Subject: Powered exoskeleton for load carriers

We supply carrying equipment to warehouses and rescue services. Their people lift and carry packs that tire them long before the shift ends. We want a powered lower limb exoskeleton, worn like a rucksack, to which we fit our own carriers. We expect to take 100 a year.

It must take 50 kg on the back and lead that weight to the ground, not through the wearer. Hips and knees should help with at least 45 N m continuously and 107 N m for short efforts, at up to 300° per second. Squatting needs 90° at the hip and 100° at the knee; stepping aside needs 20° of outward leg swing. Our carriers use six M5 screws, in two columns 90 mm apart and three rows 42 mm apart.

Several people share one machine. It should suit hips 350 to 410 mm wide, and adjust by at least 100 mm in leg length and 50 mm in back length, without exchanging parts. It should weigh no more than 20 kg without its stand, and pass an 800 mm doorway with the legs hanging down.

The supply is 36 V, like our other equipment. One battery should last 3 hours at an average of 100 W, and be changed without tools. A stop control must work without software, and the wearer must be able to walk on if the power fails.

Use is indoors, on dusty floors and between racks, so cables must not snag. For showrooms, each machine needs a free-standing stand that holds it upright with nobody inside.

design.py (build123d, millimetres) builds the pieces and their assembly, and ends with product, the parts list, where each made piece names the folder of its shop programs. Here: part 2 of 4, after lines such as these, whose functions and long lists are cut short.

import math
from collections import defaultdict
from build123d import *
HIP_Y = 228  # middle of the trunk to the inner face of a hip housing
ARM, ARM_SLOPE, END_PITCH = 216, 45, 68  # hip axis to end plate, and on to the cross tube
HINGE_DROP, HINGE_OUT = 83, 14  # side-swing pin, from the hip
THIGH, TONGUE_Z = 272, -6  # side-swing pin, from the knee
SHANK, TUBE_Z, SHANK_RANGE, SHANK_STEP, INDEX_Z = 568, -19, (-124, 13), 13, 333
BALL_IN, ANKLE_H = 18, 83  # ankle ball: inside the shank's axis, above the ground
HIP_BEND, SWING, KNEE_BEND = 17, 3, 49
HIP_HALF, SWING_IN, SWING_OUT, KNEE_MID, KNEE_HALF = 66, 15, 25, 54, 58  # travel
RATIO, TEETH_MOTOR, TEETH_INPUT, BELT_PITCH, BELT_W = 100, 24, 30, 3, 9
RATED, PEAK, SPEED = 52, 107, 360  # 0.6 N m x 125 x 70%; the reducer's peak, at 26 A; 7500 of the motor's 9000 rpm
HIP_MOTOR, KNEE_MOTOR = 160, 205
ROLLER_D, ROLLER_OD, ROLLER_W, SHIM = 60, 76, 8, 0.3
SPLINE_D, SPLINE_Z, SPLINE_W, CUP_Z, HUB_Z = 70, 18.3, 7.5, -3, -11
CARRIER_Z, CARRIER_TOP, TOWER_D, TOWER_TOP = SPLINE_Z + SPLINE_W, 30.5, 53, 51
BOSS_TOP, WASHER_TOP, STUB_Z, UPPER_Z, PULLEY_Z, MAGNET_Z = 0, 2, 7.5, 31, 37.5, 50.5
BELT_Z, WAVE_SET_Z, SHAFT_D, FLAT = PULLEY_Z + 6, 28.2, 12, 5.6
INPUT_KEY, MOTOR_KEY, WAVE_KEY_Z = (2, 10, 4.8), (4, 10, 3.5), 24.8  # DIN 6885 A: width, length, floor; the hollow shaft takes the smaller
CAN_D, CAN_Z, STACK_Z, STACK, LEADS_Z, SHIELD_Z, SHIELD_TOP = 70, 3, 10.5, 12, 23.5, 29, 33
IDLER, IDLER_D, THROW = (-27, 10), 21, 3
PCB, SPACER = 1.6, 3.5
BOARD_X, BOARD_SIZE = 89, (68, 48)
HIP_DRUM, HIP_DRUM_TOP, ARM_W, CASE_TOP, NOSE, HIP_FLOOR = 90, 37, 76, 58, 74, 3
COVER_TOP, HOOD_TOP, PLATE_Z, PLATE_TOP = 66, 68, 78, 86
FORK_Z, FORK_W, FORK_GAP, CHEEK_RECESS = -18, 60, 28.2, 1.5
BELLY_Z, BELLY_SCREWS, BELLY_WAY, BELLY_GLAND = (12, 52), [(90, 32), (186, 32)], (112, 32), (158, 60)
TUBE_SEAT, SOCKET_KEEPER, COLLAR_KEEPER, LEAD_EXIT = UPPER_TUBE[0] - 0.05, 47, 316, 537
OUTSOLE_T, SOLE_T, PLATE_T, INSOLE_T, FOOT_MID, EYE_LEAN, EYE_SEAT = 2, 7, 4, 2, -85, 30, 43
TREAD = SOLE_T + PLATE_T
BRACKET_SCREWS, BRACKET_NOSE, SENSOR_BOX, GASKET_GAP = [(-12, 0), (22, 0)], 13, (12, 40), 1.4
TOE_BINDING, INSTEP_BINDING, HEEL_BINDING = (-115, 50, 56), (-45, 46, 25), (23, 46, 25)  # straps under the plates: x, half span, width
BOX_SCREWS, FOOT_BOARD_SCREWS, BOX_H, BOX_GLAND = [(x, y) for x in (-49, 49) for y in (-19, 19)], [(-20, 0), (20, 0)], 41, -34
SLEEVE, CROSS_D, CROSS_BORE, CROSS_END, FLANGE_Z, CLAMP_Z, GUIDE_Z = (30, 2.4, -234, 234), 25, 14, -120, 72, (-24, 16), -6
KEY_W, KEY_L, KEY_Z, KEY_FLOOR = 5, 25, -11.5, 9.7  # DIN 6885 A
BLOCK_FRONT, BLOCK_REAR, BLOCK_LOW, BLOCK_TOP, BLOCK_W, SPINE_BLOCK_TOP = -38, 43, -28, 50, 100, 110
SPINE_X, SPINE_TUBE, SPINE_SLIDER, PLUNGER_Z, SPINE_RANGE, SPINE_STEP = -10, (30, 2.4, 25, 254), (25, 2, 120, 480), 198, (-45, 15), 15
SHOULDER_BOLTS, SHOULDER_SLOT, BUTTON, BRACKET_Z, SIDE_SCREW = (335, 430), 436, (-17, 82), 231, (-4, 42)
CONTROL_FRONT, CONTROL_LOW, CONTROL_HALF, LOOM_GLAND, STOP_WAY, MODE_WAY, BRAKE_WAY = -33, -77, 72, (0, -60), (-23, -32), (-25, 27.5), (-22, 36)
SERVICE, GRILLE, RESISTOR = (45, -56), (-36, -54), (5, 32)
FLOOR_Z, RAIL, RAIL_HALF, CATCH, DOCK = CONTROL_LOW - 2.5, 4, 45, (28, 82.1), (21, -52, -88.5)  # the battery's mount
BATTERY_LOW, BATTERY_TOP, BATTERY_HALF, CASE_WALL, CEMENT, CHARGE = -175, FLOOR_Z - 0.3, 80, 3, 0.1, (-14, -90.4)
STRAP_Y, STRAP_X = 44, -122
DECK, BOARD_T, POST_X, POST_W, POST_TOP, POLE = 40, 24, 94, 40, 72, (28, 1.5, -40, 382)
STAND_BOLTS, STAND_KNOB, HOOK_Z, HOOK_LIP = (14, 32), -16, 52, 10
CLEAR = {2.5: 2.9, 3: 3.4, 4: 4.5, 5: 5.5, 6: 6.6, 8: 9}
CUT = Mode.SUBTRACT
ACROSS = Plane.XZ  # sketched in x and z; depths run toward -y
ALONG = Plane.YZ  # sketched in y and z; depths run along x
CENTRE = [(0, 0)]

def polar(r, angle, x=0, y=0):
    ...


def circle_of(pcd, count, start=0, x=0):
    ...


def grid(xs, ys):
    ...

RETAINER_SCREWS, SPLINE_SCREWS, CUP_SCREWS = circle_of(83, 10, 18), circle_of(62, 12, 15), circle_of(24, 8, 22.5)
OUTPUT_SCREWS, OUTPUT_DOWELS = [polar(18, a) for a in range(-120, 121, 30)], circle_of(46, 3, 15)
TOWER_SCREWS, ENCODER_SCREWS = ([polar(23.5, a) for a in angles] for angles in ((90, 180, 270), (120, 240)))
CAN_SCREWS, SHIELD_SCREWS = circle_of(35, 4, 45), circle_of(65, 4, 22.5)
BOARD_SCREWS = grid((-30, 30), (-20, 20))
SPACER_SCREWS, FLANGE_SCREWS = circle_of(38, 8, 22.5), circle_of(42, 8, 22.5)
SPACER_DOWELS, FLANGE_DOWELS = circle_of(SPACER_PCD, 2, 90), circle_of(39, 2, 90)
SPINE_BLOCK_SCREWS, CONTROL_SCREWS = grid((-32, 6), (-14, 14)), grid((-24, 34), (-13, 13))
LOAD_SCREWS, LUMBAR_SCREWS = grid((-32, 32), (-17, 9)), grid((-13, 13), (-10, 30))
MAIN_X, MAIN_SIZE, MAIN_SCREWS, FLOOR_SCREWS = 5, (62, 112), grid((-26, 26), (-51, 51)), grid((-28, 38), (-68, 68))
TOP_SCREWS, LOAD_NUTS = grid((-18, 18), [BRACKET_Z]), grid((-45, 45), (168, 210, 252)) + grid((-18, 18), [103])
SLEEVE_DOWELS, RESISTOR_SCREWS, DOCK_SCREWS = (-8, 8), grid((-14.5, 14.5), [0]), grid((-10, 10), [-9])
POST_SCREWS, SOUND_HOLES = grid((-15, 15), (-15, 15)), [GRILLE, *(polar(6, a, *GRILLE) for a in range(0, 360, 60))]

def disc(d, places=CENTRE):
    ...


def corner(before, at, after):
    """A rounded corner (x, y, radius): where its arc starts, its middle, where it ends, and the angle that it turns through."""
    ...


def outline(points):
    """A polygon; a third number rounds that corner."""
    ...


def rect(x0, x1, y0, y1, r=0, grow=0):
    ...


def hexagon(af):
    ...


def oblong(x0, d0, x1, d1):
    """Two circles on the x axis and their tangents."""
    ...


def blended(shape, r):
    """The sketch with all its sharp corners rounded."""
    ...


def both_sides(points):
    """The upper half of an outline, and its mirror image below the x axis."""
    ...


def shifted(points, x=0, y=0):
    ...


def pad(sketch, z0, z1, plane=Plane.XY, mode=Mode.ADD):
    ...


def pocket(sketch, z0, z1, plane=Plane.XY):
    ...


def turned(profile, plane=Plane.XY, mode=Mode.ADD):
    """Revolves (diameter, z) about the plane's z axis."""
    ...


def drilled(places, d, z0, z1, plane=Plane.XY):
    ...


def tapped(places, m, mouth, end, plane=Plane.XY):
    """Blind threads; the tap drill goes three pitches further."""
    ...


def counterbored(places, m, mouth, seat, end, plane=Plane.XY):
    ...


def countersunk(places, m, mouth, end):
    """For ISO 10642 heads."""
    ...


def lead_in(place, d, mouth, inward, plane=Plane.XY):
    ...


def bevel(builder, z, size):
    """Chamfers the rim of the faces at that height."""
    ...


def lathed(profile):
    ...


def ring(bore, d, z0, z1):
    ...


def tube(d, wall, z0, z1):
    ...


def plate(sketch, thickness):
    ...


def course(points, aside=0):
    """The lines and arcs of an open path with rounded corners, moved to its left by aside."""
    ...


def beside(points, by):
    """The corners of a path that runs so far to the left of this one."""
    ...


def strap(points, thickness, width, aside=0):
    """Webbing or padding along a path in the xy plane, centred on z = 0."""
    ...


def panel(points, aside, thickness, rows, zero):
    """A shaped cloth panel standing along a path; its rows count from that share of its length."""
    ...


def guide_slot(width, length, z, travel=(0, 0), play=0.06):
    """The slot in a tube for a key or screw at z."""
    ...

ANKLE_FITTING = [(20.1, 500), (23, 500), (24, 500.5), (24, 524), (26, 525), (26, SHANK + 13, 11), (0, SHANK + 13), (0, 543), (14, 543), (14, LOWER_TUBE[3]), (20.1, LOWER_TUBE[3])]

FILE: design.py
def make_ankle_fitting():
    with BuildPart() as fitting:
        turned(ANKLE_FITTING)
        pocket(rect(-20, 20, -20, 20) - rect(-6, 6, -20, 20), SHANK - 21, SHANK + 20)
        drilled([(0, SHANK)], 10, -10, 10, ALONG)
        drilled([(0, LEAD_EXIT)], 7, 0, 20, ALONG)
    return fitting.part


# Foot: the flat pieces are turned over for the left one

SHOE = [(93, -44, 34), (93, -130, 40), (-30, -130, 100), (-130, -142, 90), (-192, -128, 38), (-192, -52, 30), (-140, -28, 70)]
SOLE = [*SHOE[1:], (-47, -34, 8), (-47, 67, 6), (70, 67, 6), (70, -42, 8), (93, -58, 24)]
TOE_JOINT, STRAP_SLOT = -78, 5


def sole_layer(thickness):
    return plate(outline(SOLE) - disc(13, BRACKET_SCREWS) - disc(8, shifted(BOX_SCREWS, *SENSOR_BOX)), thickness)


def make_outsole():
    return sole_layer(OUTSOLE_T)


def make_midsole():
    return sole_layer(SOLE_T - OUTSOLE_T)


def strap_ways(*bindings, sides=(-1, 1)):
    """Notches for the straps, open to the edge."""
    return [Pos(x, FOOT_MID) * rect(-width / 2 - 0.7, width / 2 + 0.7, *sorted((way * (half - 3), way * (half + 30))), 0.6) for x, half, width in bindings for way in sides]


def make_heel_plate():
    """The leg's load crosses the outer straps' slots, so their ends are round."""
    bindings = INSTEP_BINDING, HEEL_BINDING
    with BuildPart() as heel:
        pad((outline(SOLE) & rect(TOE_JOINT + 3, 200, -200, 200)) - strap_ways(*bindings, sides=[-1]), 0, PLATE_T)
        for x, half, width in bindings:
            pocket(Pos(x, FOOT_MID + half - 0.5) * oblong(-width / 2, STRAP_SLOT, width / 2, STRAP_SLOT), 0, PLATE_T)
        drilled(BRACKET_SCREWS, CLEAR[6], 0, PLATE_T)
        drilled(grid((-55, -25, 5), [FOOT_MID - 26]), 22, 0, PLATE_T)  # save weight
        drilled(shifted(BOX_SCREWS, *SENSOR_BOX), CLEAR[3], 0, PLATE_T)
        drilled(shifted(FOOT_BOARD_SCREWS, *SENSOR_BOX), 2.5, 0, PLATE_T)
    return heel.part


def make_toe_plate():
    holes = grid([-160], (FOOT_MID - 28, FOOT_MID, FOOT_MID + 28)) + grid((-128, -98), (FOOT_MID - 31, FOOT_MID + 31))
    return plate((outline(SOLE) & rect(-200, TOE_JOINT - 3, -200, 200)) - disc(22, holes) - strap_ways(TOE_BINDING), PLATE_T)


def make_insole():
    return plate(outline([*SHOE, (-40, -36, 100)]) - strap_ways(TOE_BINDING, INSTEP_BINDING, HEEL_BINDING), INSOLE_T)


EYE = Pos(0, 0, ANKLE_H) * Rot(0, EYE_LEAN, 0)  # the rod end's shank runs down its -z


def make_heel_bracket():
    """A screw draws the rod end's face down on its nose, so that no thread is bent."""
    seat, under = (polar(r, 270 - EYE_LEAN, 0, ANKLE_H) for r in (EYE_SEAT, EYE_SEAT + BRACKET_NOSE))
    nose = [polar(15, -EYE_LEAN, *seat) + (8.5,), polar(-12, -EYE_LEAN, *seat) + (2,), polar(-12, -EYE_LEAN, *under) + (2,), polar(13, -EYE_LEAN, *under) + (4.3,)]
    with BuildPart() as bracket:
        pad(outline([(-25, TREAD), (32, TREAD), (32, 30, 6), *nose, (-25, TREAD + 2)]), -13, 13, ACROSS)
        for way in (-1, 1):
            pocket(rect(-6, 27, TREAD + 4, TREAD + 16, 4.5), way * 6, way * 13, ACROSS)
        drilled(CENTRE, 10.5, -EYE_SEAT, -EYE_SEAT - BRACKET_NOSE, Plane(EYE))
        tapped(BRACKET_SCREWS, 6, TREAD, TREAD + 11)
    return bracket.part


def box_wall():
    return rect(-55, 55, -25, 25, 6) - (rect(-52.5, 52.5, -22.5, 22.5, 3.5) - disc(10, BOX_SCREWS))


def make_sensor_box():
    """It stands on four feet, which set the squeeze of its gasket."""
    with BuildPart() as box:
        pad(rect(-55, 55, -25, 25, 6), BOX_H - 7, BOX_H)
        bevel(box, BOX_H, 5)
        pad(box_wall(), GASKET_GAP, BOX_H - 7)
        pad(disc(5.4, BOX_SCREWS), 0, GASKET_GAP)
        pocket(rect(-44, 44, -18, 18, 3), 0, BOX_H - 2.5)
        drilled(BOX_SCREWS, 2.3, 0, 12)
        drilled([(BOX_GLAND, 0)], 8.5, 0, BOX_H)
    return box.part


def make_box_gasket():
    """Closed-cell foam; it also seals over the film's tail."""
    return plate(box_wall() - disc(5.6, BOX_SCREWS), 2)


def make_gland_plate():
    return plate(oblong(-8, 16, 8, 16) - disc(8), 3)


FOOT_BOARD = (48, 30)


def make_foot_board():
    w, h = FOOT_BOARD
    return plate(rect(-w / 2, w / 2, -h / 2, h / 2, 3) - disc(2.7, FOOT_BOARD_SCREWS), PCB)


# Straps: path, thickness, width
UNDER_PLATE = -INSOLE_T - PLATE_T - 1


def binding(place, high, r, inner_end=None):
    """A strap that passes under its plate and laps over the foot, and the hook and loop in the lap."""
    _, half, width = place
    outer = [(half, 6), (half, high, r), (-half - 4, high, r), (-half - 4, 6)]
    lap = [(inner_end, high), *outer[2:]] if inner_end else outer
    return ([*beside(lap, 4)[:-1], (-half, UNDER_PLATE, 3.1), (half, UNDER_PLATE, 3.1), *outer[1:]], 2, width), (beside(lap, 2), 2, width)


TOE_STRAP, TOE_FASTENER = binding(TOE_BINDING, 42, 32)
INSTEP_STRAP, INSTEP_FASTENER = binding(INSTEP_BINDING, 58, 18, 27)
TOE_TAB = ([(-14, 44), (16, 44, 8), (30, 56)], 2, 25)
HEEL_BAND = ([(-57, -43.5), (88, -43.5, 40), (88, 43.5, 40), (-57, 43.5)], 3, 40)
HEEL_PAD = ([(-25, -40), (84.5, -40, 36.5), (84.5, 40, 36.5), (-25, 40)], 4, 36)
HEEL_STIRRUP = ([(-HEEL_BINDING[1], 40), (-HEEL_BINDING[1], UNDER_PLATE, 3.1), (HEEL_BINDING[1], UNDER_PLATE, 3.1), (HEEL_BINDING[1], 40)], 2, HEEL_BINDING[2])
ANKLE_STRAP, ANKLE_STRAP_LEAN = ([(-48, -10), (-48, 76, 44), (48, 76, 44), (48, -10)], 2, 20), 60  # it passes behind the ankle


def make_toe_strap():
    return strap(*TOE_STRAP)


def make_toe_fastener():
    return strap(*TOE_FASTENER)


def make_instep_strap():
    return strap(*INSTEP_STRAP)


def make_instep_fastener():
    return strap(*INSTEP_FASTENER)


def make_heel_stirrup():
    return strap(*HEEL_STIRRUP)


def make_toe_tab():
    return strap(*TOE_TAB)


def make_heel_band():
    return strap(*HEEL_BAND)


def make_heel_pad():
    return strap(*HEEL_PAD)


def make_ankle_strap():
    return strap(*ANKLE_STRAP)


# Back frame

def make_pelvic_block():
    with BuildPart() as block:
        pad(outline([(BLOCK_FRONT, BLOCK_LOW), (BLOCK_REAR, BLOCK_LOW), (BLOCK_REAR, 24, 20), (12, BLOCK_TOP), (BLOCK_FRONT, BLOCK_TOP)]), -BLOCK_W / 2, BLOCK_W / 2, ACROSS)
        drilled(CENTRE, SLEEVE[0] + 0.1, -60, 60, ACROSS)
        drilled([(SPINE_X, 0)], SPINE_TUBE[0] + 0.1, SPINE_TUBE[2], BLOCK_TOP)
        for way in (-1, 1):
            lead_in((0, 0), SLEEVE[0] + 0.1, way * BLOCK_W / 2, -way, ACROSS)
            pocket(Pos(0, way * 32) * rect(-35, 9, -14, 14, 8.5), 0, BLOCK_TOP)  # wire ways
            pocket(Pos(0, way * 32) * rect(-35, 27, -14, 14, 8.5), BLOCK_LOW, 30)
            drilled([SIDE_SCREW], 3, way * 40, way * BLOCK_W / 2, ACROSS)
        drilled(grid(SLEEVE_DOWELS, [0]), 8, BLOCK_FRONT, 20, ALONG)
        tapped(SPINE_BLOCK_SCREWS, 4, BLOCK_TOP, BLOCK_TOP - 10)
        tapped(CONTROL_SCREWS, 4, BLOCK_LOW, BLOCK_LOW + 8)
        tapped(LUMBAR_SCREWS, 4, BLOCK_FRONT, BLOCK_FRONT + 10, ALONG)
        tapped(LOAD_SCREWS, 6, BLOCK_REAR, BLOCK_REAR - 11, ALONG)
        tapped([(0, STAND_KNOB)], 8, BLOCK_REAR, BLOCK_REAR - 16, ALONG)
    return block.part


def make_spine_block():
    with BuildPart() as block:
        pad(rect(BLOCK_FRONT, 12, -BLOCK_W / 2, BLOCK_W / 2, 3), BLOCK_TOP, SPINE_BLOCK_TOP)
        bevel(block, SPINE_BLOCK_TOP, 2)
        drilled([(SPINE_X, 0)], SPINE_TUBE[0] + 0.1, BLOCK_TOP, SPINE_BLOCK_TOP)
        lead_in((SPINE_X, 0), SPINE_TUBE[0] + 0.1, SPINE_BLOCK_TOP, -1)
        for way in (-1, 1):
            pocket(Pos(0, way * 33) * rect(-35, 9, -14, 14, 8.5), BLOCK_TOP, SPINE_BLOCK_TOP - 5)
            drilled([BUTTON], 16.25, way * 40, way * 60, ACROSS)
        counterbored(SPINE_BLOCK_SCREWS, 4, SPINE_BLOCK_TOP, BLOCK_TOP + 22, BLOCK_TOP)
    return block.part


def make_cross_sleeve():
    with BuildPart() as sleeve:
        turned(tube(*SLEEVE))
        drilled(grid([0], SLEEVE_DOWELS), 8, -20, 20, ALONG)
        for way in (-1, 1):
            pocket(guide_slot(KEY_W, KEY_L, way * (HIP_Y + KEY_Z), play=-0.03), -20, 20, ALONG)  # P9
            drilled([(0, way * (HIP_Y + GUIDE_Z))], 6.1, 0, way * 20, ACROSS)
    return sleeve.part


def make_spine_tube():
    with BuildPart() as spine:
        turned(tube(*SPINE_TUBE))
        drilled([(0, PLUNGER_Z)], 8.2, 0, 20, ACROSS)
        drilled([(0, PLUNGER_Z)], 6.1, -20, 0, ACROSS)
    return spine.part


def make_spine_collar():
    """Bears the plunger; its arm ties the load plate to the spine."""
    reach = BLOCK_REAR - SPINE_X
    with BuildPart() as collar:
        pad(outline([(-18, -23, 11), (10, -23, 4), (21, -7, 8), (reach, -7), (reach, 7), (21, 7, 8), (10, 22.3, 4), (-18, 22.3, 11)]), -9, 9)
        tapped(CENTRE, 6, reach, reach - 11, ALONG)
        drilled(CENTRE, SPINE_TUBE[0] + 0.1, -9, 9)
        drilled(CENTRE, 8, 0, 30, ACROSS)
        drilled(CENTRE, 6, -30, 0, ACROSS)
    return collar.part


def make_load_bracket():
    """Ties the load plate to the spine between its two upper rows of nuts."""
    reach = BLOCK_REAR - SPINE_X
    with BuildPart() as bracket:
        pad(outline(both_sides([(-18, 18, 17), (reach, 24, 2)])), -5, 5)
        pocket(rect(19, reach - 5, -13, 13, 6.5), -5, 5)
        drilled(CENTRE, SPINE_TUBE[0] + 0.1, -5, 5)
        tapped(shifted(TOP_SCREWS, 0, -BRACKET_Z), 5, reach, reach - 11, ALONG)
    return bracket.part


def make_spine_slider():
    with BuildPart() as slider:
        turned(tube(*SPINE_SLIDER))
        pocket(guide_slot(6, 6, PLUNGER_Z, SPINE_RANGE), -15, -5, ACROSS)
        drilled([(0, PLUNGER_Z - z) for z in range(SPINE_RANGE[0], SPINE_RANGE[1] + 1, SPINE_STEP)], 4.1, 0, 20, ACROSS)
        drilled(grid([0], SHOULDER_BOLTS), CLEAR[5], -20, 0, ALONG)
    return slider.part


SPINE_CAP = [(0, -12), (20, -12), (20.9, -11.5), (20.9, 0), (26, 0), (26, 15), (24, 16), (0, 16)]
SPINE_PLUG = [(0, -6), (19.9, -6), (20.9, -5.5), (20.9, 5.5), (19.9, 6), (0, 6)]


def make_spine_plug():
    """The nut of a shoulder plate screw, inside the slider."""
    with BuildPart() as plug:
        turned(SPINE_PLUG)
        drilled(CENTRE, 5, -12, 12, ALONG)
    return plug.part


def make_spine_cap():
    return lathed(SPINE_CAP)


def make_load_plate():
    """Loads and carriers hang on it."""
    half = [(60, BLOCK_LOW, 20), (178, 8, 22), (178, 62, 22), (56, 80, 70), (56, 277, 25)]
    with BuildPart() as load:
        pad(outline([*half, *((-y, z, r) for y, z, r in reversed(half))]), 0, 3)
        drilled([*LOAD_SCREWS, (0, PLUNGER_Z)], CLEAR[6], 0, 3)
        drilled(TOP_SCREWS, CLEAR[5], 0, 3)
        drilled(LOAD_NUTS, 6.4, 0, 3)
        drilled([(0, STAND_KNOB)], CLEAR[8], 0, 3)
        pocket(rect(-POST_W / 2 - 1, POST_W / 2 + 1, HOOK_Z - 2 * HOOK_LIP - 2, HOOK_Z, 1), 0, 3)  # for the stand's hook
    return load.part


def make_lumbar_plate():
    return plate(rect(-38, 38, -72, 40, 10) - disc(CLEAR[4], LUMBAR_SCREWS), 3)


def make_belt_keeper():
    """Holds the belt against the lumbar plate, over four spacers."""
    return plate(rect(-22, 22, -19, 39, 6) - disc(CLEAR[4], LUMBAR_SCREWS), 1.5)


def make_shoulder_plate():
    """The harness is looped through its two slots."""
    half = [(35, 305, 15), (72, 415, 30), (72, 450, 8)]
    slots = [Pos(way * STRAP_Y, SHOULDER_SLOT) * rect(-20.5, 20.5, -1.8, 2.2, 1.5) for way in (-1, 1)]
    return plate(outline([*half, *((-y, z, r) for y, z, r in reversed(half))]) - disc(CLEAR[5], grid([0], SHOULDER_BOLTS)) - disc(30, grid((-31, 31), [388]) + grid((-24, 24), [353])) - slots, 3)


def control_outline():
    return rect(CONTROL_FRONT, BLOCK_REAR, -CONTROL_HALF, CONTROL_HALF, 4)


def make_control_box():
    """Its ear bears the battery's catch."""
    x, y = CATCH
    with BuildPart() as box:
        pad(control_outline(), CONTROL_LOW, BLOCK_LOW)
        pad(blended(control_outline() + rect(x - 6.4, x + 6.4, 0, y + 6.4, 6), 4.2), CONTROL_LOW, FLOOR_Z + 10)
        pocket(rect(CONTROL_FRONT + 2.5, BLOCK_REAR - 2.5, 5 - CONTROL_HALF, CONTROL_HALF - 5, 8.5), CONTROL_LOW, BLOCK_LOW - 4)
        drilled(CONTROL_SCREWS, CLEAR[4], CONTROL_LOW, BLOCK_LOW)
        drilled(shifted(MAIN_SCREWS, MAIN_X), 2.5, CONTROL_LOW, BLOCK_LOW)
        drilled(shifted(RESISTOR_SCREWS, *RESISTOR), 4, CONTROL_LOW, BLOCK_LOW)
        drilled([STOP_WAY, MODE_WAY, BRAKE_WAY], 7, CONTROL_LOW, BLOCK_LOW)
        drilled([CATCH], 8, CONTROL_LOW, BLOCK_LOW)
        tapped(FLOOR_SCREWS, 3, CONTROL_LOW, CONTROL_LOW + 7)
        drilled([LOOM_GLAND], 12, -80, 80, ACROSS)
        drilled([SERVICE], 8.2, BLOCK_REAR - 4, BLOCK_REAR, ALONG)
        drilled(SOUND_HOLES, 2.5, BLOCK_REAR - 4, BLOCK_REAR, ALONG)
    return box.part


def make_control_floor():
    """Closes the control box; the battery slides sideways on its two wings."""
    with BuildPart() as floor:
        pad(blended(control_outline() + rect(CONTROL_FRONT - RAIL, BLOCK_REAR + RAIL, -RAIL_HALF, RAIL_HALF, 2.5), 1), 0, CONTROL_LOW - FLOOR_Z)
        pocket(Pos(*DOCK[:2]) * rect(-6, 6, -15, -2, 1, 0.2), 0, CONTROL_LOW - FLOOR_Z)
        drilled(shifted(DOCK_SCREWS, *DOCK[:2]), CLEAR[3], 0, CONTROL_LOW - FLOOR_Z)
        countersunk(FLOOR_SCREWS, 3, 0, CONTROL_LOW - FLOOR_Z)
    return floor.part


def make_main_board():
    w, h = MAIN_SIZE
    return plate(rect(-w / 2, w / 2, -h / 2, h / 2, 4) - disc(2.7, MAIN_SCREWS) - [Pos(0, way * STOP_WAY[1]) * rect(-40, -23, -6, 6, 3) for way in (1, -1)], PCB)


def case_section(grow=0):
    with BuildSketch() as sketch:
        add(rect(CONTROL_FRONT - grow, BLOCK_REAR + grow, BATTERY_LOW - grow, BATTERY_TOP + grow))
        chamfer(sketch.vertices(), 2.2 + grow * 0.6)
    return sketch.sketch


def make_battery_case():
    """A closed sleeve with two hooks along its top, and a recess for the dock at its leading end."""
    x, y, z = DOCK
    with BuildPart() as case:
        pad(case_section(), 2.5 + CEMENT - BATTERY_HALF, BATTERY_HALF, ACROSS)
        for wall, way in ((CONTROL_FRONT, -1), (BLOCK_REAR, 1)):
            hook = [(-4, BATTERY_TOP), (RAIL + 0.3, BATTERY_TOP), (RAIL + 0.3, CONTROL_LOW + 0.1), (0.4, CONTROL_LOW + 0.1), (0.4, CONTROL_LOW + 3.5), (RAIL + 3.3, CONTROL_LOW + 3.5), (RAIL + 3.3, BATTERY_TOP - 3), (-4, BATTERY_TOP - 14)]
            pad(outline([(wall + way * out, *rest) for out, *rest in hook]), -RAIL_HALF, RAIL_HALF, ACROSS)
        pocket(case_section(-CASE_WALL), -BATTERY_HALF, BATTERY_HALF - CASE_WALL, ACROSS)
        pad(rect(x - 17, BLOCK_REAR - 2, 1 - BATTERY_HALF, y + 6), z - 9, BATTERY_TOP - 1)
        pocket(rect(x - 14, x + 14, -BATTERY_HALF, y + 1.5), z - 6.5, BATTERY_TOP)
        pocket(rect(x - 10.1, x + 10.1, y, y + 6), z - 4.1, z + 4.1)
    return case.part


def make_battery_cap():
    """Cemented on."""
    with BuildPart() as cap:
        pad(case_section(), -BATTERY_HALF, 2.5 - BATTERY_HALF, ACROSS)
        pad(case_section(-CASE_WALL - 0.15), 2.5 - BATTERY_HALF, 5.5 - BATTERY_HALF, ACROSS)
        drilled([CHARGE], 8.4, -BATTERY_HALF, 0, ACROSS)
    return cap.part


# Belt and shoulder harness. Panels: path, offset, thickness, rows (along, lower edge, upper edge), where the rows start

BELT_X, BELT_HALF, BELT_TURN, BELT_TIP, BELT_HOLE, BUCKLE = BLOCK_FRONT - 4.5, 150, -235, (-288, 78), 8.5, (-312, -142)
WAIST = both_sides([BELT_TIP, (BELT_TURN, BELT_HALF, 90), (BELT_X, BELT_HALF, 110)])
BELT_SHELL = (WAIST, 0, 3, [(0, -85, 48), (110, -88, 46), (235, -126, 26), (335, -152, -30), (362, -150, -56), (378, -134, -88)], 0.5)
BELT_PADDING = (WAIST, -5.5, 8, [(0, -83, 46), (107, -86, 44), (227, -124, 24), (321, -150, -32), (348, -148, -58), (364, -132, -90)], 0.5)
BELT_LINING = (WAIST, -10.5, 2, [(0, -82, 45), (104, -85, 43), (219, -123, 23), (309, -149, -33), (336, -147, -59), (352, -131, -91)], 0.5)
BELT_LOOP = ([(-46, 0.75), (-39, 0.75, 4), (-34, 3.9, 4), (34, 3.9, 4), (39, 0.75, 4), (46, 0.75)], 1.5, 25)
SHOULDER_STRAP = ([(-41.5, 400), (-41.5, 494, 14), (STRAP_X, 398, 50), (STRAP_X, 205)], 2, 70, -3)
SHOULDER_PADDING = (SHOULDER_STRAP[0], 6, 68, 1)
WAIST_BUCKLE, CHEST_BUCKLE, BAR_RISE = 26, 20, 3.9  # middle to the far side of the bars that the webbing goes round, and their height over the cloth
STRAP_FACE, WAIST_FACE, LAYER, ADJUSTER_Z, CHEST_Z, TAIL_X, FOLD = STRAP_X - 4, BUCKLE[0] - 1.5, 1.55, 266, 219, -150, 4.7


def round_bar(face, at, way):
    """Webbing that comes along a face, turns round a bar and goes back on top of itself."""
    return [(face - rise, at + way * along, r) for along, rise, r in ((-0.75, 0.75, 2.3), (-0.75, 7, 2.3), (5, 7, 3), (11, 0.75 + LAYER, 3))]


def waist_webbing():
    """Sewn along the belt, it runs through the buckle's two bars and back under the loops; each side lets out 160."""
    run = beside([(BELT_X, 39), (BELT_X, BELT_HALF, 110), (BELT_TURN, BELT_HALF, 90), (BUCKLE[0], 45.4, 14), (BUCKLE[0], 24)], -2.25)
    tail = beside([(-170, run[1][1]), *run[2:]], -LAYER)[-2::-1]
    rows = [(0, -28, 22), (90, -36, 14), (215, -70, -20), (320, -130, -80), (362, -167, -117)]
    there_and_back = 2 * sum(e.length for e in course(run)) + 12
    return [*run[:-1], *round_bar(WAIST_FACE, WAIST_BUCKLE - 4, 1), *tail], 0, 1.5, rows + [(there_and_back - s, *edges) for s, *edges in reversed(rows)], 0


def shoulder_webbing():
    """From an eye through the shoulder plate, over the padded strap, to an eye on the adjuster; each eye is sewn back for 60."""
    back, peak, chest, foot = beside(SHOULDER_STRAP[0], -4.75)
    top, plate_x = corner(back, peak, chest)[0].Y + peak[2], SPINE_X - SPINE_SLIDER[0] / 2 - 1.5
    on_slope = lambda z: (chest[0] + (peak[0] - chest[0]) * (z - chest[1]) / (peak[1] - chest[1]), z)
    over = [(plate_x - 2.3, top, 8), (*on_slope(top), peak[2])]
    end, bend, _ = beside([on_slope(top - 24), over[1], (0, top)], LAYER)
    eye = [end, bend, (plate_x + 2.3, top + LAYER, 10), (plate_x + 2.3, SHOULDER_SLOT, 2.27), (plate_x - 2.3, SHOULDER_SLOT, 2.27)]
    return [*eye, *over, chest, *round_bar(STRAP_FACE, ADJUSTER_Z + 14, 1), (foot[0] - LAYER, ADJUSTER_Z + 86)], 1.5, 38


def running_strap():
    """Sewn to the belt for 60, it runs through the adjuster; its tail, folded in the keeper, lets the harness out by 340."""
    jog = [(STRAP_FACE - 8.6, 200, 60), (STRAP_FACE - 8.6, ADJUSTER_Z - 29, 6), (STRAP_FACE - 0.75, ADJUSTER_Z - 20, 6), (STRAP_FACE - 0.75, ADJUSTER_Z)]
    folds = [(TAIL_X - FOLD * (k + step), z, 2.3) for k, z in enumerate((44, 98)) for step in (0, 1)]
    return [(BELT_X - 2.25, -14), (BELT_X - 2.25, 60, 5), (-142, 60, 25), *jog[:-1], *round_bar(STRAP_FACE, ADJUSTER_Z - 2, -1), *beside(jog, LAYER)[-2::-1],
            (TAIL_X, 110, 60), *folds, (TAIL_X - 2 * FOLD, 44)], 1.5, 25


WAIST_WEBBING, SHOULDER_WEBBING, RUNNING_STRAP = waist_webbing(), shoulder_webbing(), running_strap()
CHEST_STRAP = ([(STRAP_FACE - 0.75, 78), *round_bar(STRAP_FACE, CHEST_BUCKLE - 4, 1), (STRAP_FACE - 2.3, 78, 2.3), (STRAP_FACE - 2.3 - FOLD, 78, 2.3), (STRAP_FACE - 2.3 - FOLD, 36)], 1.5, 25)


def make_belt_shell():
    with BuildPart() as shell:
        panel(*BELT_SHELL)
        drilled(LUMBAR_SCREWS, BELT_HOLE, BELT_X - 5, BELT_X + 5, ALONG)
    return shell.part


def make_belt_padding():
    with BuildPart() as padding:
        panel(*BELT_PADDING)
    return padding.part


def make_belt_lining():
    with BuildPart() as lining:
        panel(*BELT_LINING)
    return lining.part


def make_right_waist_webbing():
    with BuildPart() as webbing:
        panel(*WAIST_WEBBING)
    return webbing.part


def make_left_waist_webbing():
    with BuildPart() as webbing:
        panel(*WAIST_WEBBING)
        mirror(about=Plane.XZ, mode=Mode.REPLACE)
    return webbing.part


def make_belt_loop():
    return strap(*BELT_LOOP)


def back_outline():
    return outline([(-69, 275, 12), (69, 275, 12), (80, 400, 40), (76, 464, 20), (-76, 464, 20), (-80, 400, 40)]) - disc(12, grid([0], SHOULDER_BOLTS))


def make_back_padding():
    """Notched for the load plate's bracket."""
    return plate(back_outline() - rect(-20, 20, 260, 288, 5), 10)


def make_back_cloth():
    return plate(back_outline(), 2)


def make_shoulder_padding():
    return strap(*SHOULDER_PADDING)


def make_shoulder_strap():
    return strap(*SHOULDER_STRAP)


def make_shoulder_webbing():
    return strap(*SHOULDER_WEBBING)


def make_running_strap():
    return strap(*RUNNING_STRAP)


def make_chest_strap():
    return strap(*CHEST_STRAP)


# Display stand

BASE = (-720, 330, -525, 525)  # from the post; centred under the centre of mass, so that a push of 100 N at the top doesn't tip it
POST_SECTION = [polar(math.hypot(x, y), math.degrees(math.atan2(y, x)) + a) for a in (0, 90, 180, 270) for x, y in ((20, -18.5), (20, -4), (16.5, -4), (16.5, 4), (20, 4), (20, 18.5))]


def make_stand_board():
    with BuildPart() as board:
        pad(rect(*BASE, 40), 0, BOARD_T)
        bevel(board, BOARD_T, 3)
        drilled(POST_SCREWS, CLEAR[6], 0, BOARD_T)
    return board.part


def make_stand_washer():
    """Spreads the post's screws under the board."""
    return plate(rect(-50, 50, -50, 50, 8) - disc(CLEAR[6], POST_SCREWS), 3)


def make_stand_post():
    with BuildPart() as post:
        pad(outline(POST_SECTION) - disc(POLE[0] + 0.2) - disc(5, POST_SCREWS), POST_LOW, POST_TOP)
        drilled(POST_SCREWS, 6, POST_LOW, POST_LOW + 21)
        drilled(grid([0], (*STAND_BOLTS, STAND_KNOB)), CLEAR[8], -25, 25, ALONG)
    return post.part


def make_stand_pole():
    with BuildPart() as pole:
        turned(tube(*POLE))
        drilled(grid([0], (*STAND_BOLTS, STAND_KNOB)), 8.1, -25, 25, ALONG)
    return pole.part

def make_stand_hanger():
    """It stays on the post; the load plate drops behind the lip of its hook."""
    face, post, lip = BLOCK_REAR + 3, POST_X - POST_W / 2, BLOCK_REAR - 0.4
    hook = [(lip, HOOK_Z), (lip, HOOK_Z + HOOK_LIP - 3), (lip - 3, HOOK_Z + HOOK_LIP), (lip - 7, HOOK_Z + HOOK_LIP), (lip - 7, HOOK_Z - HOOK_LIP), (face, HOOK_Z - HOOK_LIP)]
    with BuildPart() as hanger:
        pad(outline([(face, BLOCK_LOW), (post, BLOCK_LOW), (post, HOOK_Z), *hook]), -POST_W / 2, POST_W / 2, ACROSS)
        drilled(grid([0], STAND_BOLTS), 8, face, post, ALONG)
        drilled([(0, STAND_KNOB)], CLEAR[8], face, post, ALONG)
    return hanger.part


# Bought parts

HEADS = {"ISO4762": {2.5: (4.5, 2.5, 2), 3: (5.5, 3, 2.5), 4: (7, 4, 3), 5: (8.5, 5, 4), 6: (10, 6, 5), 8: (13, 8, 6), 10: (16, 10, 8)},
         "ISO7380": {2.5: (4.7, 1.4, 1.5), 3: (5.7, 1.65, 2), 4: (7.6, 2.2, 2.5), 5: (9.5, 2.75, 3), 6: (10.5, 3.3, 4)},
         "ISO10642": {2.5: (5.6, 0, 1.5), 3: (6.72, 0, 2)}, "ISO4026": {3: (3, 0, 1.5), 4: (4, 0, 2)}, "TAPPING": {2.9: (5.6, 2.2, 2)}}  # head's diameter and height, key


def make_screw(standard, m, length):
    d, high, key = HEADS[standard][m]
    head = {"ISO4762": [(m, 0), (d, 0), (d, high)], "ISO10642": [(m, (m - d) / 2), (d, 0)], "ISO4026": [(m, 0)]}.get(standard, [(m, 0), (d, 0), (d, 0.15 * high), (0.85 * d, 0.55 * high), (0.5 * d, high)])
    with BuildPart() as screw:
        turned([(0, -length), (m, -length), *head, (0, high)])
        pocket(hexagon(key), high - 0.6 * key, high)
    return screw.part


def make_nut(m, af, high):
    return plate(hexagon(af) - disc(m), high)


def make_index_screw():
    with BuildPart() as screw:
        turned([(0, -8), (3.1, -8), (3.5, -7.8), (3.5, -5.5), (4, -5.5), (5, -5), (5, -0.5), (4, 0), (0, 0)])
        pocket(hexagon(2.5), -2, 0)
    return screw.part


def make_key(width, length):
    with BuildPart() as key:
        pad(oblong((width - length) / 2, width, (length - width) / 2, width), 0, width)
        for z in (0, width):
            bevel(key, z, 0.06 * width)
    return key.part


def make_dowel(d, length):
    return lathed([(0, 0), (0.8 * d, 0), (d, 0.1 * d), (d, length - 0.1 * d), (0.8 * d, length), (0, length)])


def make_ring(bore, d, high):
    return lathed(ring(bore, d, 0, high))


def make_roller_outer_ring():
    return lathed([(68.5, 0), (ROLLER_OD - 0.8, 0), (ROLLER_OD, 0.4), (ROLLER_OD, 7.6), (ROLLER_OD - 0.8, 8), (68.5, 8), (68.5, 6), (72.5, 4), (68.5, 2)])


def make_roller_inner_ring():
    return lathed([(ROLLER_D, 0.4), (ROLLER_D + 0.8, 0), (67.5, 0), (67.5, 2), (68.3, 2), (72.3, 4), (68.3, 6), (67.5, 6), (67.5, 8), (ROLLER_D + 0.8, 8), (ROLLER_D, 7.6)])


def make_circular_spline():
    with BuildPart() as spline:
        turned([(50.9, 0), (SPLINE_D - 1.4, 0), (SPLINE_D, 0.7), (SPLINE_D, SPLINE_W - 0.7), (SPLINE_D - 1.4, SPLINE_W), (50.9, SPLINE_W)])
        drilled(SPLINE_SCREWS, 3.5, 0, SPLINE_W)
    return spline.part


def make_flexspline():
    with BuildPart() as cup:
        turned([(16, CUP_Z), (32, CUP_Z), (32, -2), (45.6, -2), (49.8, 0.1), (49.8, 17.7), (50.4, SPLINE_Z), (50.4, CARRIER_Z), (48.6, CARRIER_Z), (48.6, 0.4), (45, -1.4), (32, -1.4), (32, BOSS_TOP), (17, BOSS_TOP), (16, BOSS_TOP - 0.5)])
        drilled(CUP_SCREWS, CLEAR[5], CUP_Z, BOSS_TOP)
    return cup.part


def hub_keyway(key, z0, z1):
    width, _, floor = key
    pocket(rect(-width / 2, width / 2, -floor - width - 0.25, 0), z0, z1)


def make_wave_generator():
    with BuildPart() as plug:
        turned([(SHAFT_D, 18.8), (13, SPLINE_Z), (48.3, SPLINE_Z), (48.3, 25.5), (44.5, 25.5), (44.5, 23), (39, 23), (39, 25.5), (20.9, 25.5), (20.9, 30.5), (14.5, 30.5), (14.5, UPPER_Z), (SHAFT_D, UPPER_Z)])
        drilled([(0, WAVE_SET_Z)], 3, 0, 12, ALONG)
        hub_keyway(INPUT_KEY, SPLINE_Z, UPPER_Z)
    return plug.part


def make_stator_stack():
    with BuildPart() as stack:
        turned(ring(43, 60, 0, STACK))
        with Locations((0, 0, STACK / 2)), PolarLocations(21.5, 18):
            Box(2.4, 1.2, STACK, mode=CUT)
    return stack.part


def make_stator_windings():
    with BuildPart() as windings:
        for z, way in ((0, -1), (STACK, 1)):
            turned([(45.6, z), (56.4, z), (56.4, z + 3.5 * way), (54.4, z + 4.5 * way), (47.6, z + 4.5 * way), (45.6, z + 3.5 * way)])
    return windings.part


def pitch_radius(teeth):
    return teeth * BELT_PITCH / 2 / math.pi


def make_pulley(teeth, key, flanges):
    """HTD 3M, keyed, with a set screw through a tooth."""
    r = pitch_radius(teeth) - 0.38
    with BuildPart() as pulley:
        pad(disc(2 * r) - disc(1.9, circle_of(2 * r - 0.6, teeth, 180 / teeth)), 1, 11)
        for z in flanges:
            pad(disc(2 * r + 3.8), z, z + 1)
        drilled(CENTRE, SHAFT_D, 0, 12)
        drilled([(0, 6)], 3, 0, 20, ALONG)
        hub_keyway(key, 0, 12)
    return pulley.part


def make_belt(centres):
    def loop(out):
        wheels = [(Vector(0, 0), pitch_radius(TEETH_INPUT) + out), (Vector(centres, 0), pitch_radius(TEETH_MOTOR) + out), (Vector(centres + IDLER[0], IDLER[1]), out - 0.8 - IDLER_D / 2)]
        normals = [math.degrees(math.atan2((b - a).Y, (b - a).X) - math.acos((ra - rb) / (b - a).length)) for (a, ra), (b, rb) in zip(wheels, wheels[1:] + wheels[:1])]
        touch = lambda k, angle: polar(wheels[k % 3][1], angle, wheels[k % 3][0].X, wheels[k % 3][0].Y)
        with BuildSketch() as sketch:
            with BuildLine():
                for k in range(3):
                    span = Line(touch(k, normals[k]), touch(k + 1, normals[k]))
                    TangentArc(span @ 1, touch(k + 1, normals[(k + 1) % 3]), tangent=span % 1)
            make_face()
        return sketch.sketch

    return plate(loop(0.8) - loop(-0.38), BELT_W)


def make_o_ring():
    return lathed(ring(67.3, 70.3, -0.6, 0.6))


def make_hinge_bush():
    return lathed([(12, -1), (20, -1), (20, 0), (14, 0), (14, 11), (12, 11)])


def make_rod_end():
    with BuildPart() as end:
        pad(disc(29), -4.5, 4.5, ACROSS)
        turned([(0, -21), (10, -21), (10, -EYE_SEAT), (19, -EYE_SEAT), (19, -36.5), (15, -34.5), (15, -19), (8, -13), (0, -13)])
        Sphere(11.03, mode=CUT)
    return end.part


def make_rod_end_ball():
    with BuildPart() as ball:
        Sphere(11)
        Cylinder(6.5, 2 * (BALL_IN - 6))
        Hole(5)
    return ball.part


def make_ankle_buffer():
    """Squeezed against the rod end, it centres the foot in roll and yaw, and steadies it in pitch by friction."""
    return lathed([(21, 4), (27, 4), (26, BALL_IN - 6), (13.4, BALL_IN - 6), (13.4, 9.5), (17.5, 7.3)])


def make_gland(m, af, high, bore):
    with BuildPart() as gland:
        pad(hexagon(af), 0, 3)
        turned([(0, -8), (m, -8), (m, 4), (af, 4), (af, high - 3), (af - 4, high), (0, high)])
        drilled(CENTRE, bore, -8, high)
    return gland.part


CLIP_RISE = 2.7


def make_clip(bore):
    with BuildPart() as clip:
        pad(rect(-5, 5, -4, 4, 1), 0, 0.8)
        pad(outline([(-2.8, 0), (2.8, 0), (2.8, 2 * CLIP_RISE, 2.5), (-2.8, 2 * CLIP_RISE, 2.5)]), -2, 2, ALONG)
        drilled([(0, CLIP_RISE)], bore, -2, 2, ALONG)
    return clip.part


def make_force_film(side):
    """Two force cells and their tail, which ends in the sensor box."""
    with BuildPart() as film:
        pad(disc(40, [(46, FOOT_MID), (-115, FOOT_MID)]) + rect(-115, 46, FOOT_MID - 5, FOOT_MID + 5) + rect(40, 52, FOOT_MID, 30), 0, 0.4)
        pad(rect(40, 52, 29.6, 30), 0.4, 8)
        pad(rect(41, 51, 28.5, 31.5), 8, 14)
        if side < 0:
            mirror(about=Plane.XZ, mode=Mode.REPLACE)
    return film.part


def make_button_body():
    return lathed([(0, -20), (16, -20), (16, 0), (19, 0), (18, 2), (12.2, 2), (12.2, -2), (13.2, -2), (13.2, -3), (0, -3)])


def make_button_cap():
    return lathed([(0, -3), (13, -3), (13, -2), (12, -2), (12, 3.5), (11, 4), (0, 4)])


def make_plunger_body():
    with BuildPart() as body:
        pad(hexagon(10), 0, 5)
        turned(ring(0, 8, -10, 12))
        drilled(CENTRE, 4.05, -10, 12)
    return body.part


def make_plunger_pin():
    return lathed([(0, -14), (3.2, -14), (3.98, -13.5), (3.98, 12), (14, 12), (14, 16), (10, 18), (10, 22), (16, 24), (16, 29, 2), (0, 29)])


def make_battery_pack():
    """Twenty 21700 cells on end, and their protection board on top."""
    with BuildPart() as pack:
        pad(rect(-29.5, 39.5, -76.7, 74.3, 6), 0, 74)
        pad(rect(-24, 34, 16, 40, 2), 74, 86)
    return pack.part


DOCK_PINS = {-5: 4, 5: 5}  # place: diameter; unlike, so that the dock mates one way only


def make_dock_plug():
    under = FLOOR_Z - DOCK[2]
    with BuildPart() as plug:
        pad(rect(-13.5, 13.5, -17, 0, 1), -5.5, under)
        pad(rect(-6, 6, -15, -2, 1), under, under + 11)
        for x, d in DOCK_PINS.items():
            pad(disc(d, [(x, 0)]), -9, 0, ACROSS)
        drilled(DOCK_SCREWS, 3, under, under - 9)
    return plug.part


def make_dock_socket():
    with BuildPart() as socket:
        pad(rect(-13, 13, -6, 6, 1), -1.5, 0, ACROSS)
        pad(rect(-10, 10, -4, 4), -14, -1.5, ACROSS)
        for x, d in DOCK_PINS.items():
            drilled([(x, 0)], d, -10, 0, ACROSS)
    return socket.part


def make_panel_socket():
    return lathed([(0, -12), (8, -12), (8, 0), (11, 0), (11, 1.5), (10, 2), (5.6, 2), (5.6, -8), (0, -8)])


def make_braking_resistor():
    with BuildPart() as resistor:
        pad(rect(-19, 19, -12, 12, 5) - disc(4.3, RESISTOR_SCREWS), 0, 6)
        pad(rect(-9, 9, -12, 12, 1), 6, 12)
    return resistor.part


def make_press_nut():
    return lathed([(5, -2), (8.7, -2), (8.7, 0), (6.42, 0), (6.42, 2.2), (5, 2.2)])


def make_stand_knob():
    with BuildPart() as knob:
        turned([(0, -85), (6.4, -85), (8, -84), (8, 0), (16, 0), (16, 12), (0, 12)])
        pad(disc(32) - disc(10, circle_of(36, 6)), 12, 22)
    return knob.part


def make_thermal_pad():
    return plate(rect(-22, 22, -6, 6), SPACER)


def buckle_bar(width, half, way):
    """The bar that the webbing goes round, and the end bar that locks its tail."""
    slots = [rect(x0, x1, -width / 2 - 0.5, width / 2 + 0.5) for x0, x1 in ((half - 8, half - 4), (half, half + 8), (half, half + 12))]
    pad(Rot(0, 0, 90 - 90 * way) * (rect(half - 12, half + 12, -width / 2 - 4, width / 2 + 4, 2) - slots[:2]), -1.5, 1.5)
    pocket(Rot(0, 0, 90 - 90 * way) * slots[2], -1.5, -0.85)


def make_buckle_body(width, half):
    with BuildPart() as body:
        pad(rect(12 - half, half - 10, -width / 2 - 4, width / 2 + 4, 4), -3.8, 5)
        bevel(body, 5, 2)
        buckle_bar(width, half, 1)
        pocket(rect(-half, half / 3, -width / 3, width / 3), -1.5, 1.5)
    return body.part


def make_buckle_tongue(width, half):
    with BuildPart() as tongue:
        buckle_bar(width, half, -1)
        pad(rect(10 - half, half / 3, -width / 3, width / 3), -1.5, 1.5)
    return tongue.part


def make_buckle_button():
    return plate(rect(-7, 7, -15, 15, 3), 3)


def make_strap_adjuster():
    """A ladder lock: top bar, middle bar, and an end bar with two prongs to lift it by."""
    half = [(13.5, -18), (13.5, -26, 1.5), (18, -26, 1.5), (18, -18), (26, 6, 5), (23, 18, 4)]
    with BuildPart() as adjuster:
        pad(outline([*half, *((-p[0], *p[1:]) for p in reversed(half))]), 0, 3)
        pocket(outline([(-15, -2), (15, -2), (21, 6, 2), (19.5, 14), (-19.5, 14), (-21, 6, 2)]) + rect(-13, 13, -14, -6), 0, 3)
        pocket(rect(-13, 13, -18, -14), 0, 0.65)
    return adjuster.part


def make_strap_slide(width, length):
    with BuildPart() as slide:
        pad(rect(-width / 2 - 3, width / 2 + 3, -length / 2, length / 2, 2.5), -1.5, 2)
        pocket(rect(0.1 - width / 2, width / 2 - 0.1, -length, length), -1.5, 0)
    return slide.part


def make_strap_keeper():
    half = FOLD + 0.7
    return plate(rect(-half - 2, half + 2, -16, 16, 2) - rect(-half, half, -12.5, 12.5), 32)


# Frames

def hip_frame(side, slope, height):
    return Plane((0, side * HIP_Y, height), x_dir=(math.cos(math.radians(slope)), 0, math.sin(math.radians(slope))), z_dir=(0, side, 0)).location


def sleeve_end(side):
    return Pos(0, side * HIP_Y) * Rot(-side * 90, 0, 0)


def leg_frames(side, height):
    """Fork, thigh, knee output and shank tube, and the ankle's centre."""
    fork = hip_frame(side, 90 - HIP_BEND, height)
    thigh = fork * Pos(-HINGE_DROP, 0, HINGE_OUT) * Rot(0, SWING, 0) * Pos(-THIGH, 0, -TONGUE_Z)
    output = thigh * Rot(0, 0, -side * KNEE_BEND)
    shank = output * Pos(0, 0, TUBE_Z) * Rot(0, -90, 0)
    return fork, thigh, output, shank, (shank * Pos(-BALL_IN, 0, SHANK)).position


HIP_Z = DECK + ANKLE_H - leg_frames(1, 0)[-1].Z
BACK = Pos(polar(ARM, ARM_SLOPE)[0] + END_PITCH, 0, HIP_Z + polar(ARM, ARM_SLOPE)[1])
POST_LOW = DECK - BACK.position.Z
FLIP, TO_X, TO_Y, UPRIGHT = Rot(180, 0, 0), Rot(0, 90, 0), Rot(-90, 0, 0), Plane.YZ.location
X, Y, Z = Vector(1, 0, 0), Vector(0, 1, 0), Vector(0, 0, 1)


# Assembly: each copy with its place, body, joins and step
# Cap screws are class 12.9. Screws in metal go in with medium thread locker, which also seals those of the reducer; the width clamps' stay free

PLACES, BODIES = defaultdict(list), defaultdict(list, trunk=[])
JOINS, JOINTS, STOPS, COUPLES, DRIVES, SLINGS, BENDS, HARNESSES, ORDER = ([] for _ in range(9))
SCREW_KINDS = {"Cap": "ISO4762", "Button": "ISO7380", "Countersunk": "ISO10642", "Set": "ISO4026", "Tapping": "TAPPING"}


def up(z):
    return Pos(0, 0, z)


def join(how, first, *others):
    JOINS.extend([first, other, how] for other in others)
    return first


class Bench:
    """Puts copies into a frame and a body, and notes the steps."""

    def __init__(self, frame, body, steps):
        self.frame, self.body, self.steps = frame, body, steps

    def on(self, body=None, at=Location()):
        return Bench(self.frame * at, body or self.body, self.steps)

    def aside(self, body=None, at=Location()):
        return Bench(self.frame * at, body or self.body, [])

    def point(self, *p):
        return [round(v, 4) for v in (self.frame * Pos(*p)).position]

    def way(self, v):
        return [round(c, 6) for c in (self.frame * Pos(v)).position - self.frame.position]

    def copy(self, piece, at=Location(), body=None):
        PLACES[piece].append(self.frame * at)
        BODIES[body or self.body].append(f"{piece}-{len(PLACES[piece])}")
        return BODIES[body or self.body][-1]

    def step(self, names, way=Z, travel=70):
        self.steps.append({"put": names, "from": self.way(way), "travel": travel} if isinstance(way, Vector) else {"put": names, "in_place": way})
        return names

    def lead(self, names, *moves):
        """A step whose way has several moves, from its place outward."""
        self.steps.append({"put": names, "path": [self.way(move) for move in moves]})
        return names[0]

    def put(self, piece, at=Location(), way=Z, travel=70, body=None):
        return self.step([self.copy(piece, at, body)], way, travel)[0]

    def fit(self, name, group, way=Z, travel=70):
        self.steps.append({"group": name, "steps": group.steps})
        return self.lead(["@" + name], *way) if isinstance(way, list) else self.step(["@" + name], way, travel)[0]

    def screws(self, piece, places, z, way=1, plane=Plane.XY):
        travel = float(piece.rpartition("x")[2]) + 15
        return self.step([self.copy(piece, plane.location * Pos(*p, z) * (Location() if way > 0 else FLIP)) for p in places], plane.z_dir * way, travel)

    def bearing(self, name, at, outer, inner, way=Z):
        return self.step([self.copy(name + " outer ring", at, outer), self.copy(name + " inner ring", at, inner)], way)

    def joint(self, name, kind, moves, at=(0, 0, 0), axis=Z, **more):
        JOINTS.append({"name": name, "type": kind, "on": self.body, "moves": moves, "at": self.point(*at), "axis": self.way(axis), **more})


def stops(joint, ends, *pair):
    STOPS.extend({"joint": joint, "at": end, "between": list(pair)} for end in ends)


def clip_on(bench, piece, seat, at, way=1):
    """Sticks a clip to a level face."""
    clip = join("glue", bench.put(piece, Pos(*at) * (Location() if way > 0 else FLIP), way * Z), seat)
    return gripped(bench, clip, Vector(at) + way * CLIP_RISE * Z, X)


def grommet_in(bench, piece, seat, way):
    """Presses a rubber bush into a bore on the bench's z axis, and gives the hold that it is."""
    return gripped(bench, join("press", bench.put(piece, up(-2), way * Z), seat), (0, 0, 0), Z)


def gripped(bench, piece, at, along):
    return {"by": piece, "at": bench.point(*at), "along": bench.way(along)}


def key_in(bench, piece, key, z, shaft):
    join("press", bench.lead([bench.copy(piece, Pos(0, -key[2], z) * Rot(90, 0, 90))], -6 * Y, 40 * Z), shaft)


def pulley_on(bench, name, key, shaft):
    key_in(bench, name + " key", key, BELT_Z - 0.5, shaft)
    pulley = bench.put(name + " pulley", up(PULLEY_Z))
    bench.lead([bench.copy("Set screw M3x4", Pos(FLAT + 4, 0, BELT_Z) * TO_X)], 15 * X, 40 * Z)
    return pulley


def board_on(bench, piece, screws, screw="Cap screw M2.5x8"):
    bench.step([bench.copy("Board spacer", Pos(*p)) for p in screws])
    board = bench.put(piece, up(SPACER))
    bench.screws(screw, screws, SPACER + PCB)
    return board


def build_motor(motor, name):
    """The motor as a cartridge, with its pulley; both bearings are pressed on the shaft and slide into their seats."""
    rotor_body, parts = name + " rotor", {}
    can = parts["can"] = motor.put("Motor can")
    parts["stator"], parts["windings"] = motor.step([motor.copy("Stator stack", up(STACK_Z)), motor.copy("Stator windings", up(STACK_Z))])
    join("glue", parts["stator"], can)
    join("press", motor.put("Motor grommet", Pos(0.4 - CAN_D / 2, 0, LEADS_Z) * TO_X, -X), can)
    rotor = motor.aside(rotor_body, Rot(0, 0, 180))
    shaft = rotor.put("Motor shaft")
    parts["rotor"] = join("glue", rotor.put("Rotor ring", up(STACK_Z - 1), -Z), shaft)
    join("press", shaft, rotor.bearing("Bearing 6800", up(3.5), motor.body, rotor_body, -Z)[1], rotor.bearing("Bearing 6801", up(UPPER_Z), motor.body, rotor_body)[1])
    motor.fit(rotor_body, rotor)
    parts["shield"] = motor.put("Motor shield")
    motor.screws("Cap screw M2.5x10", SHIELD_SCREWS, SHIELD_TOP)
    parts["motor pulley"] = pulley_on(motor.on(rotor_body, Rot(0, 0, 180)), "Motor", MOTOR_KEY, shaft)
    join("glue", motor.put("Ring magnet", up(MAGNET_Z), body=rotor_body), shaft)
    return parts


def build_reducer(bench, name, housing, out, retainer, clock):
    """Output bearing, strain wave set and input shaft; out is the bench of the link that the joint moves."""
    input_body, parts = name + " input", {"housing": housing}
    hub_group = out.aside()
    hub = parts["hub"] = hub_group.put("Output hub")
    hub_group.put("Inner shim", up(ROLLER_W), -Z)
    outer, inner = hub_group.bearing("Roller bearing", Location(), bench.body, out.body, -Z)
    join("press", hub, inner, *hub_group.step([hub_group.copy("Dowel 4x12", Pos(*p, HUB_Z - 5)) for p in OUTPUT_DOWELS], -Z))
    bench.put("Outer shim", up(ROLLER_W), -Z)
    join("press", outer, housing)
    bench.fit(name + " hub", hub_group, -Z)
    parts["retainer"] = bench.put(retainer, Rot(0, 0, clock), -Z)
    bench.screws("Countersunk screw M3x8", RETAINER_SCREWS, -3, -1)
    flexspline = out.put("Flexspline")
    washer = out.put("Cup washer")
    out.screws("Cap screw M5x12", CUP_SCREWS, WASHER_TOP)
    parts["tube"] = join("glue", out.put("Cable tube"), washer)
    bench.put("Circular spline", up(SPLINE_Z))
    wave = bench.aside(input_body)
    shaft = wave.put("Input shaft")
    join("press", shaft, wave.bearing("Bearing 6800", up(STUB_Z), input_body, out.body, -Z)[0])
    key_in(wave, "Input key", INPUT_KEY, WAVE_KEY_Z, shaft)
    generator = wave.put("Wave generator")
    wave.step([wave.copy("Set screw M3x4", Pos(FLAT + 4, 0, WAVE_SET_Z) * TO_X)], X, 25)
    join("press", shaft, wave.bearing("Bearing 6801", up(UPPER_Z), bench.body, input_body)[1])
    bench.fit(input_body, wave)
    end = bench.aside()
    parts["carrier"] = end.put("Input carrier")
    end.put("Carrier seal", up(28.2), -Z)
    bench.fit(name + " carrier", end)
    bench.screws("Cap screw M3x18", SPLINE_SCREWS, CARRIER_TOP)
    parts["input pulley"] = pulley_on(bench.on(input_body), "Input", INPUT_KEY, shaft)
    mouth = out.aside()
    join("glue", mouth.put("Bell mouth"), mouth.put("Ring magnet", up(MAGNET_Z), -Z), parts["tube"])
    out.fit(name + " magnet", mouth)
    COUPLES.append({"follows": input_body, "drive": name, "ratio": -RATIO, "between": [generator, flexspline], "unit": True})
    return parts


def mount_motor(bench, name, centres, floor):
    """Motor and drive board on the floor of a hip housing or thigh tray."""
    motor = bench.aside(at=Pos(centres, 0))
    parts = build_motor(motor, name)
    bench.fit(name + " motor", motor)
    bench.screws("Countersunk screw M3x8", shifted(CAN_SCREWS, centres), 0, -1)
    parts["pad"] = bench.put("Thermal pad", Pos(BOARD_X, 16, floor))
    parts["board"] = board_on(bench.on(at=Pos(BOARD_X, 0, floor)), "Drive board", BOARD_SCREWS)
    return parts


def encoder_on(bench):
    board = bench.put("Encoder board", up(TOWER_TOP))
    bench.screws("Cap screw M2.5x8", ENCODER_SCREWS, TOWER_TOP + PCB)
    return board


def close_drive(bench, name, parts, belt, centres, axis):
    """Belt, idler and encoders; the drive's own axes."""
    belt = bench.put(belt, up(BELT_Z - BELT_W / 2), "wound")  # 4 slack without the idler: over the motor pulley's flange, then down the open input pulley
    idler = bench.aside(at=Pos(centres, 0) * Pos(*IDLER))
    join("press", idler.put("Idler bush"), *(idler.put("Idler bearing", up(z)) for z in (BELT_Z - 5, BELT_Z)))
    bench.fit(name + " idler", idler, [2 * Y, 60 * Z])
    pivot = shifted([IDLER], centres + THROW)
    bench.put("Idler washer", Pos(*pivot[0], BELT_Z + 5))
    bench.screws("Button screw M3x20", pivot, BELT_Z + 5.5)
    parts["joint encoder"], parts["motor encoder"] = encoder_on(bench), encoder_on(bench.on(at=Pos(centres, 0) * Rot(0, 0, 180)))
    bench.joint(name + " input", "hinge", name + " input", axis=axis)
    bench.joint(name + " rotor", "hinge", name + " rotor", (centres, 0, 0), axis)
    COUPLES.append({"follows": name + " rotor", "drive": name + " input", "between": [parts["motor pulley"], parts["input pulley"]], "belt": belt})
    DRIVES.append({"joint": name, "by": [parts["stator"], parts["rotor"]], "rated": RATED, "peak": PEAK, "speed": SPEED, "brake": False})


def build_hip(side, hand):
    name = hand + " hip"
    bench = Bench(hip_frame(side, ARM_SLOPE, HIP_Z), name + " module", [])
    out = Bench(leg_frames(side, HIP_Z)[0], hand + " fork", bench.steps)
    housing = bench.put(hand.title() + " hip housing")
    join("glue", housing, bench.put("Hip back lid", way=-Z), bench.put("Name plate", Pos(124, -side * ARM_W / 2, 28) * Rot(side * 90, 0, 0), -side * Y))
    parts = build_reducer(bench, name, housing, out, "Hip retainer", 0) | mount_motor(bench, name, HIP_MOTOR, HIP_FLOOR)
    join("glue", parts["pad"], housing)  # by its own tack
    parts["clip"] = clip_on(bench, "Loom clip", housing, (43, 15.5, HIP_DRUM_TOP))
    travel = [90 - ARM_SLOPE - HIP_BEND + way * HIP_HALF for way in (-1, 1)]
    bench.joint(name, "hinge", out.body, axis=side * Z, range=travel, after={hand + " knee": 60})
    close_drive(bench, name, parts, "Hip belt", HIP_MOTOR, side * Z)
    bushed = out.aside()
    parts["fork"] = bushed.put("Hip fork")
    for way in (-1, 1):
        bush = bushed.copy("Hinge bush", Pos(-HINGE_DROP, way * FORK_GAP / 2, HINGE_OUT) * Rot(-way * 90, 0, 0))
        join("press", bushed.lead([bush], -12 * way * Y, -30 * X), parts["fork"])
    out.fit(out.body, bushed, -Z)
    out.screws("Cap screw M3x10", OUTPUT_SCREWS, -14.5, -1)
    stops(name, travel, parts["fork"], parts["retainer"])
    parts["output clip"] = clip_on(out, "Loom clip", parts["fork"], (-44, 0, -12.5), -1)
    join("press", bench.put("Wall grommet", Pos(BELLY_WAY[0], side * ARM_W / 2, BELLY_WAY[1]) * Rot(side * 90, 0, 0), side * Y), housing)
    belly, inlet = bench.aside(), Pos(BELLY_GLAND[0], side * BELLY_GLAND[1], BELLY_Z[0])
    parts["belly"] = belly.put(hand.title() + " belly cover")
    belly.put("Gland nut", inlet * up(3), -side * Y)
    parts["gland"] = belly.put("Loom gland", inlet * FLIP, -Z)
    bench.fit(hand + " belly", belly, side * Y)
    bench.screws("Cap screw M3x10", BELLY_SCREWS, -side * 43, -side, ACROSS)
    join("press", bench.put("Hip spacer", Pos(ARM, 0)), *bench.step([bench.copy("Dowel 6x30", Pos(*p, CASE_TOP - 5)) for p in shifted(SPACER_DOWELS, ARM)]))
    end = bench.on(at=Pos(ARM, 0) * Rot(0, 0, side * ARM_SLOPE))
    cross = end.aside(at=Pos(END_PITCH, 0))
    parts["cross tube"] = join("press", cross.put("Cross tube"), *cross.step([cross.copy("Dowel 6x12", Pos(*p, FLANGE_Z)) for p in FLANGE_DOWELS]))
    cross.put("End plate", Pos(-END_PITCH, 0))
    cross.screws("Cap screw M3x10", FLANGE_SCREWS, PLATE_Z + 4.5)
    end.fit(hand + " cross tube", cross, Z, 190)
    end.screws("Cap screw M4x30", SPACER_SCREWS, PLATE_Z + 4)
    return bench, out, parts
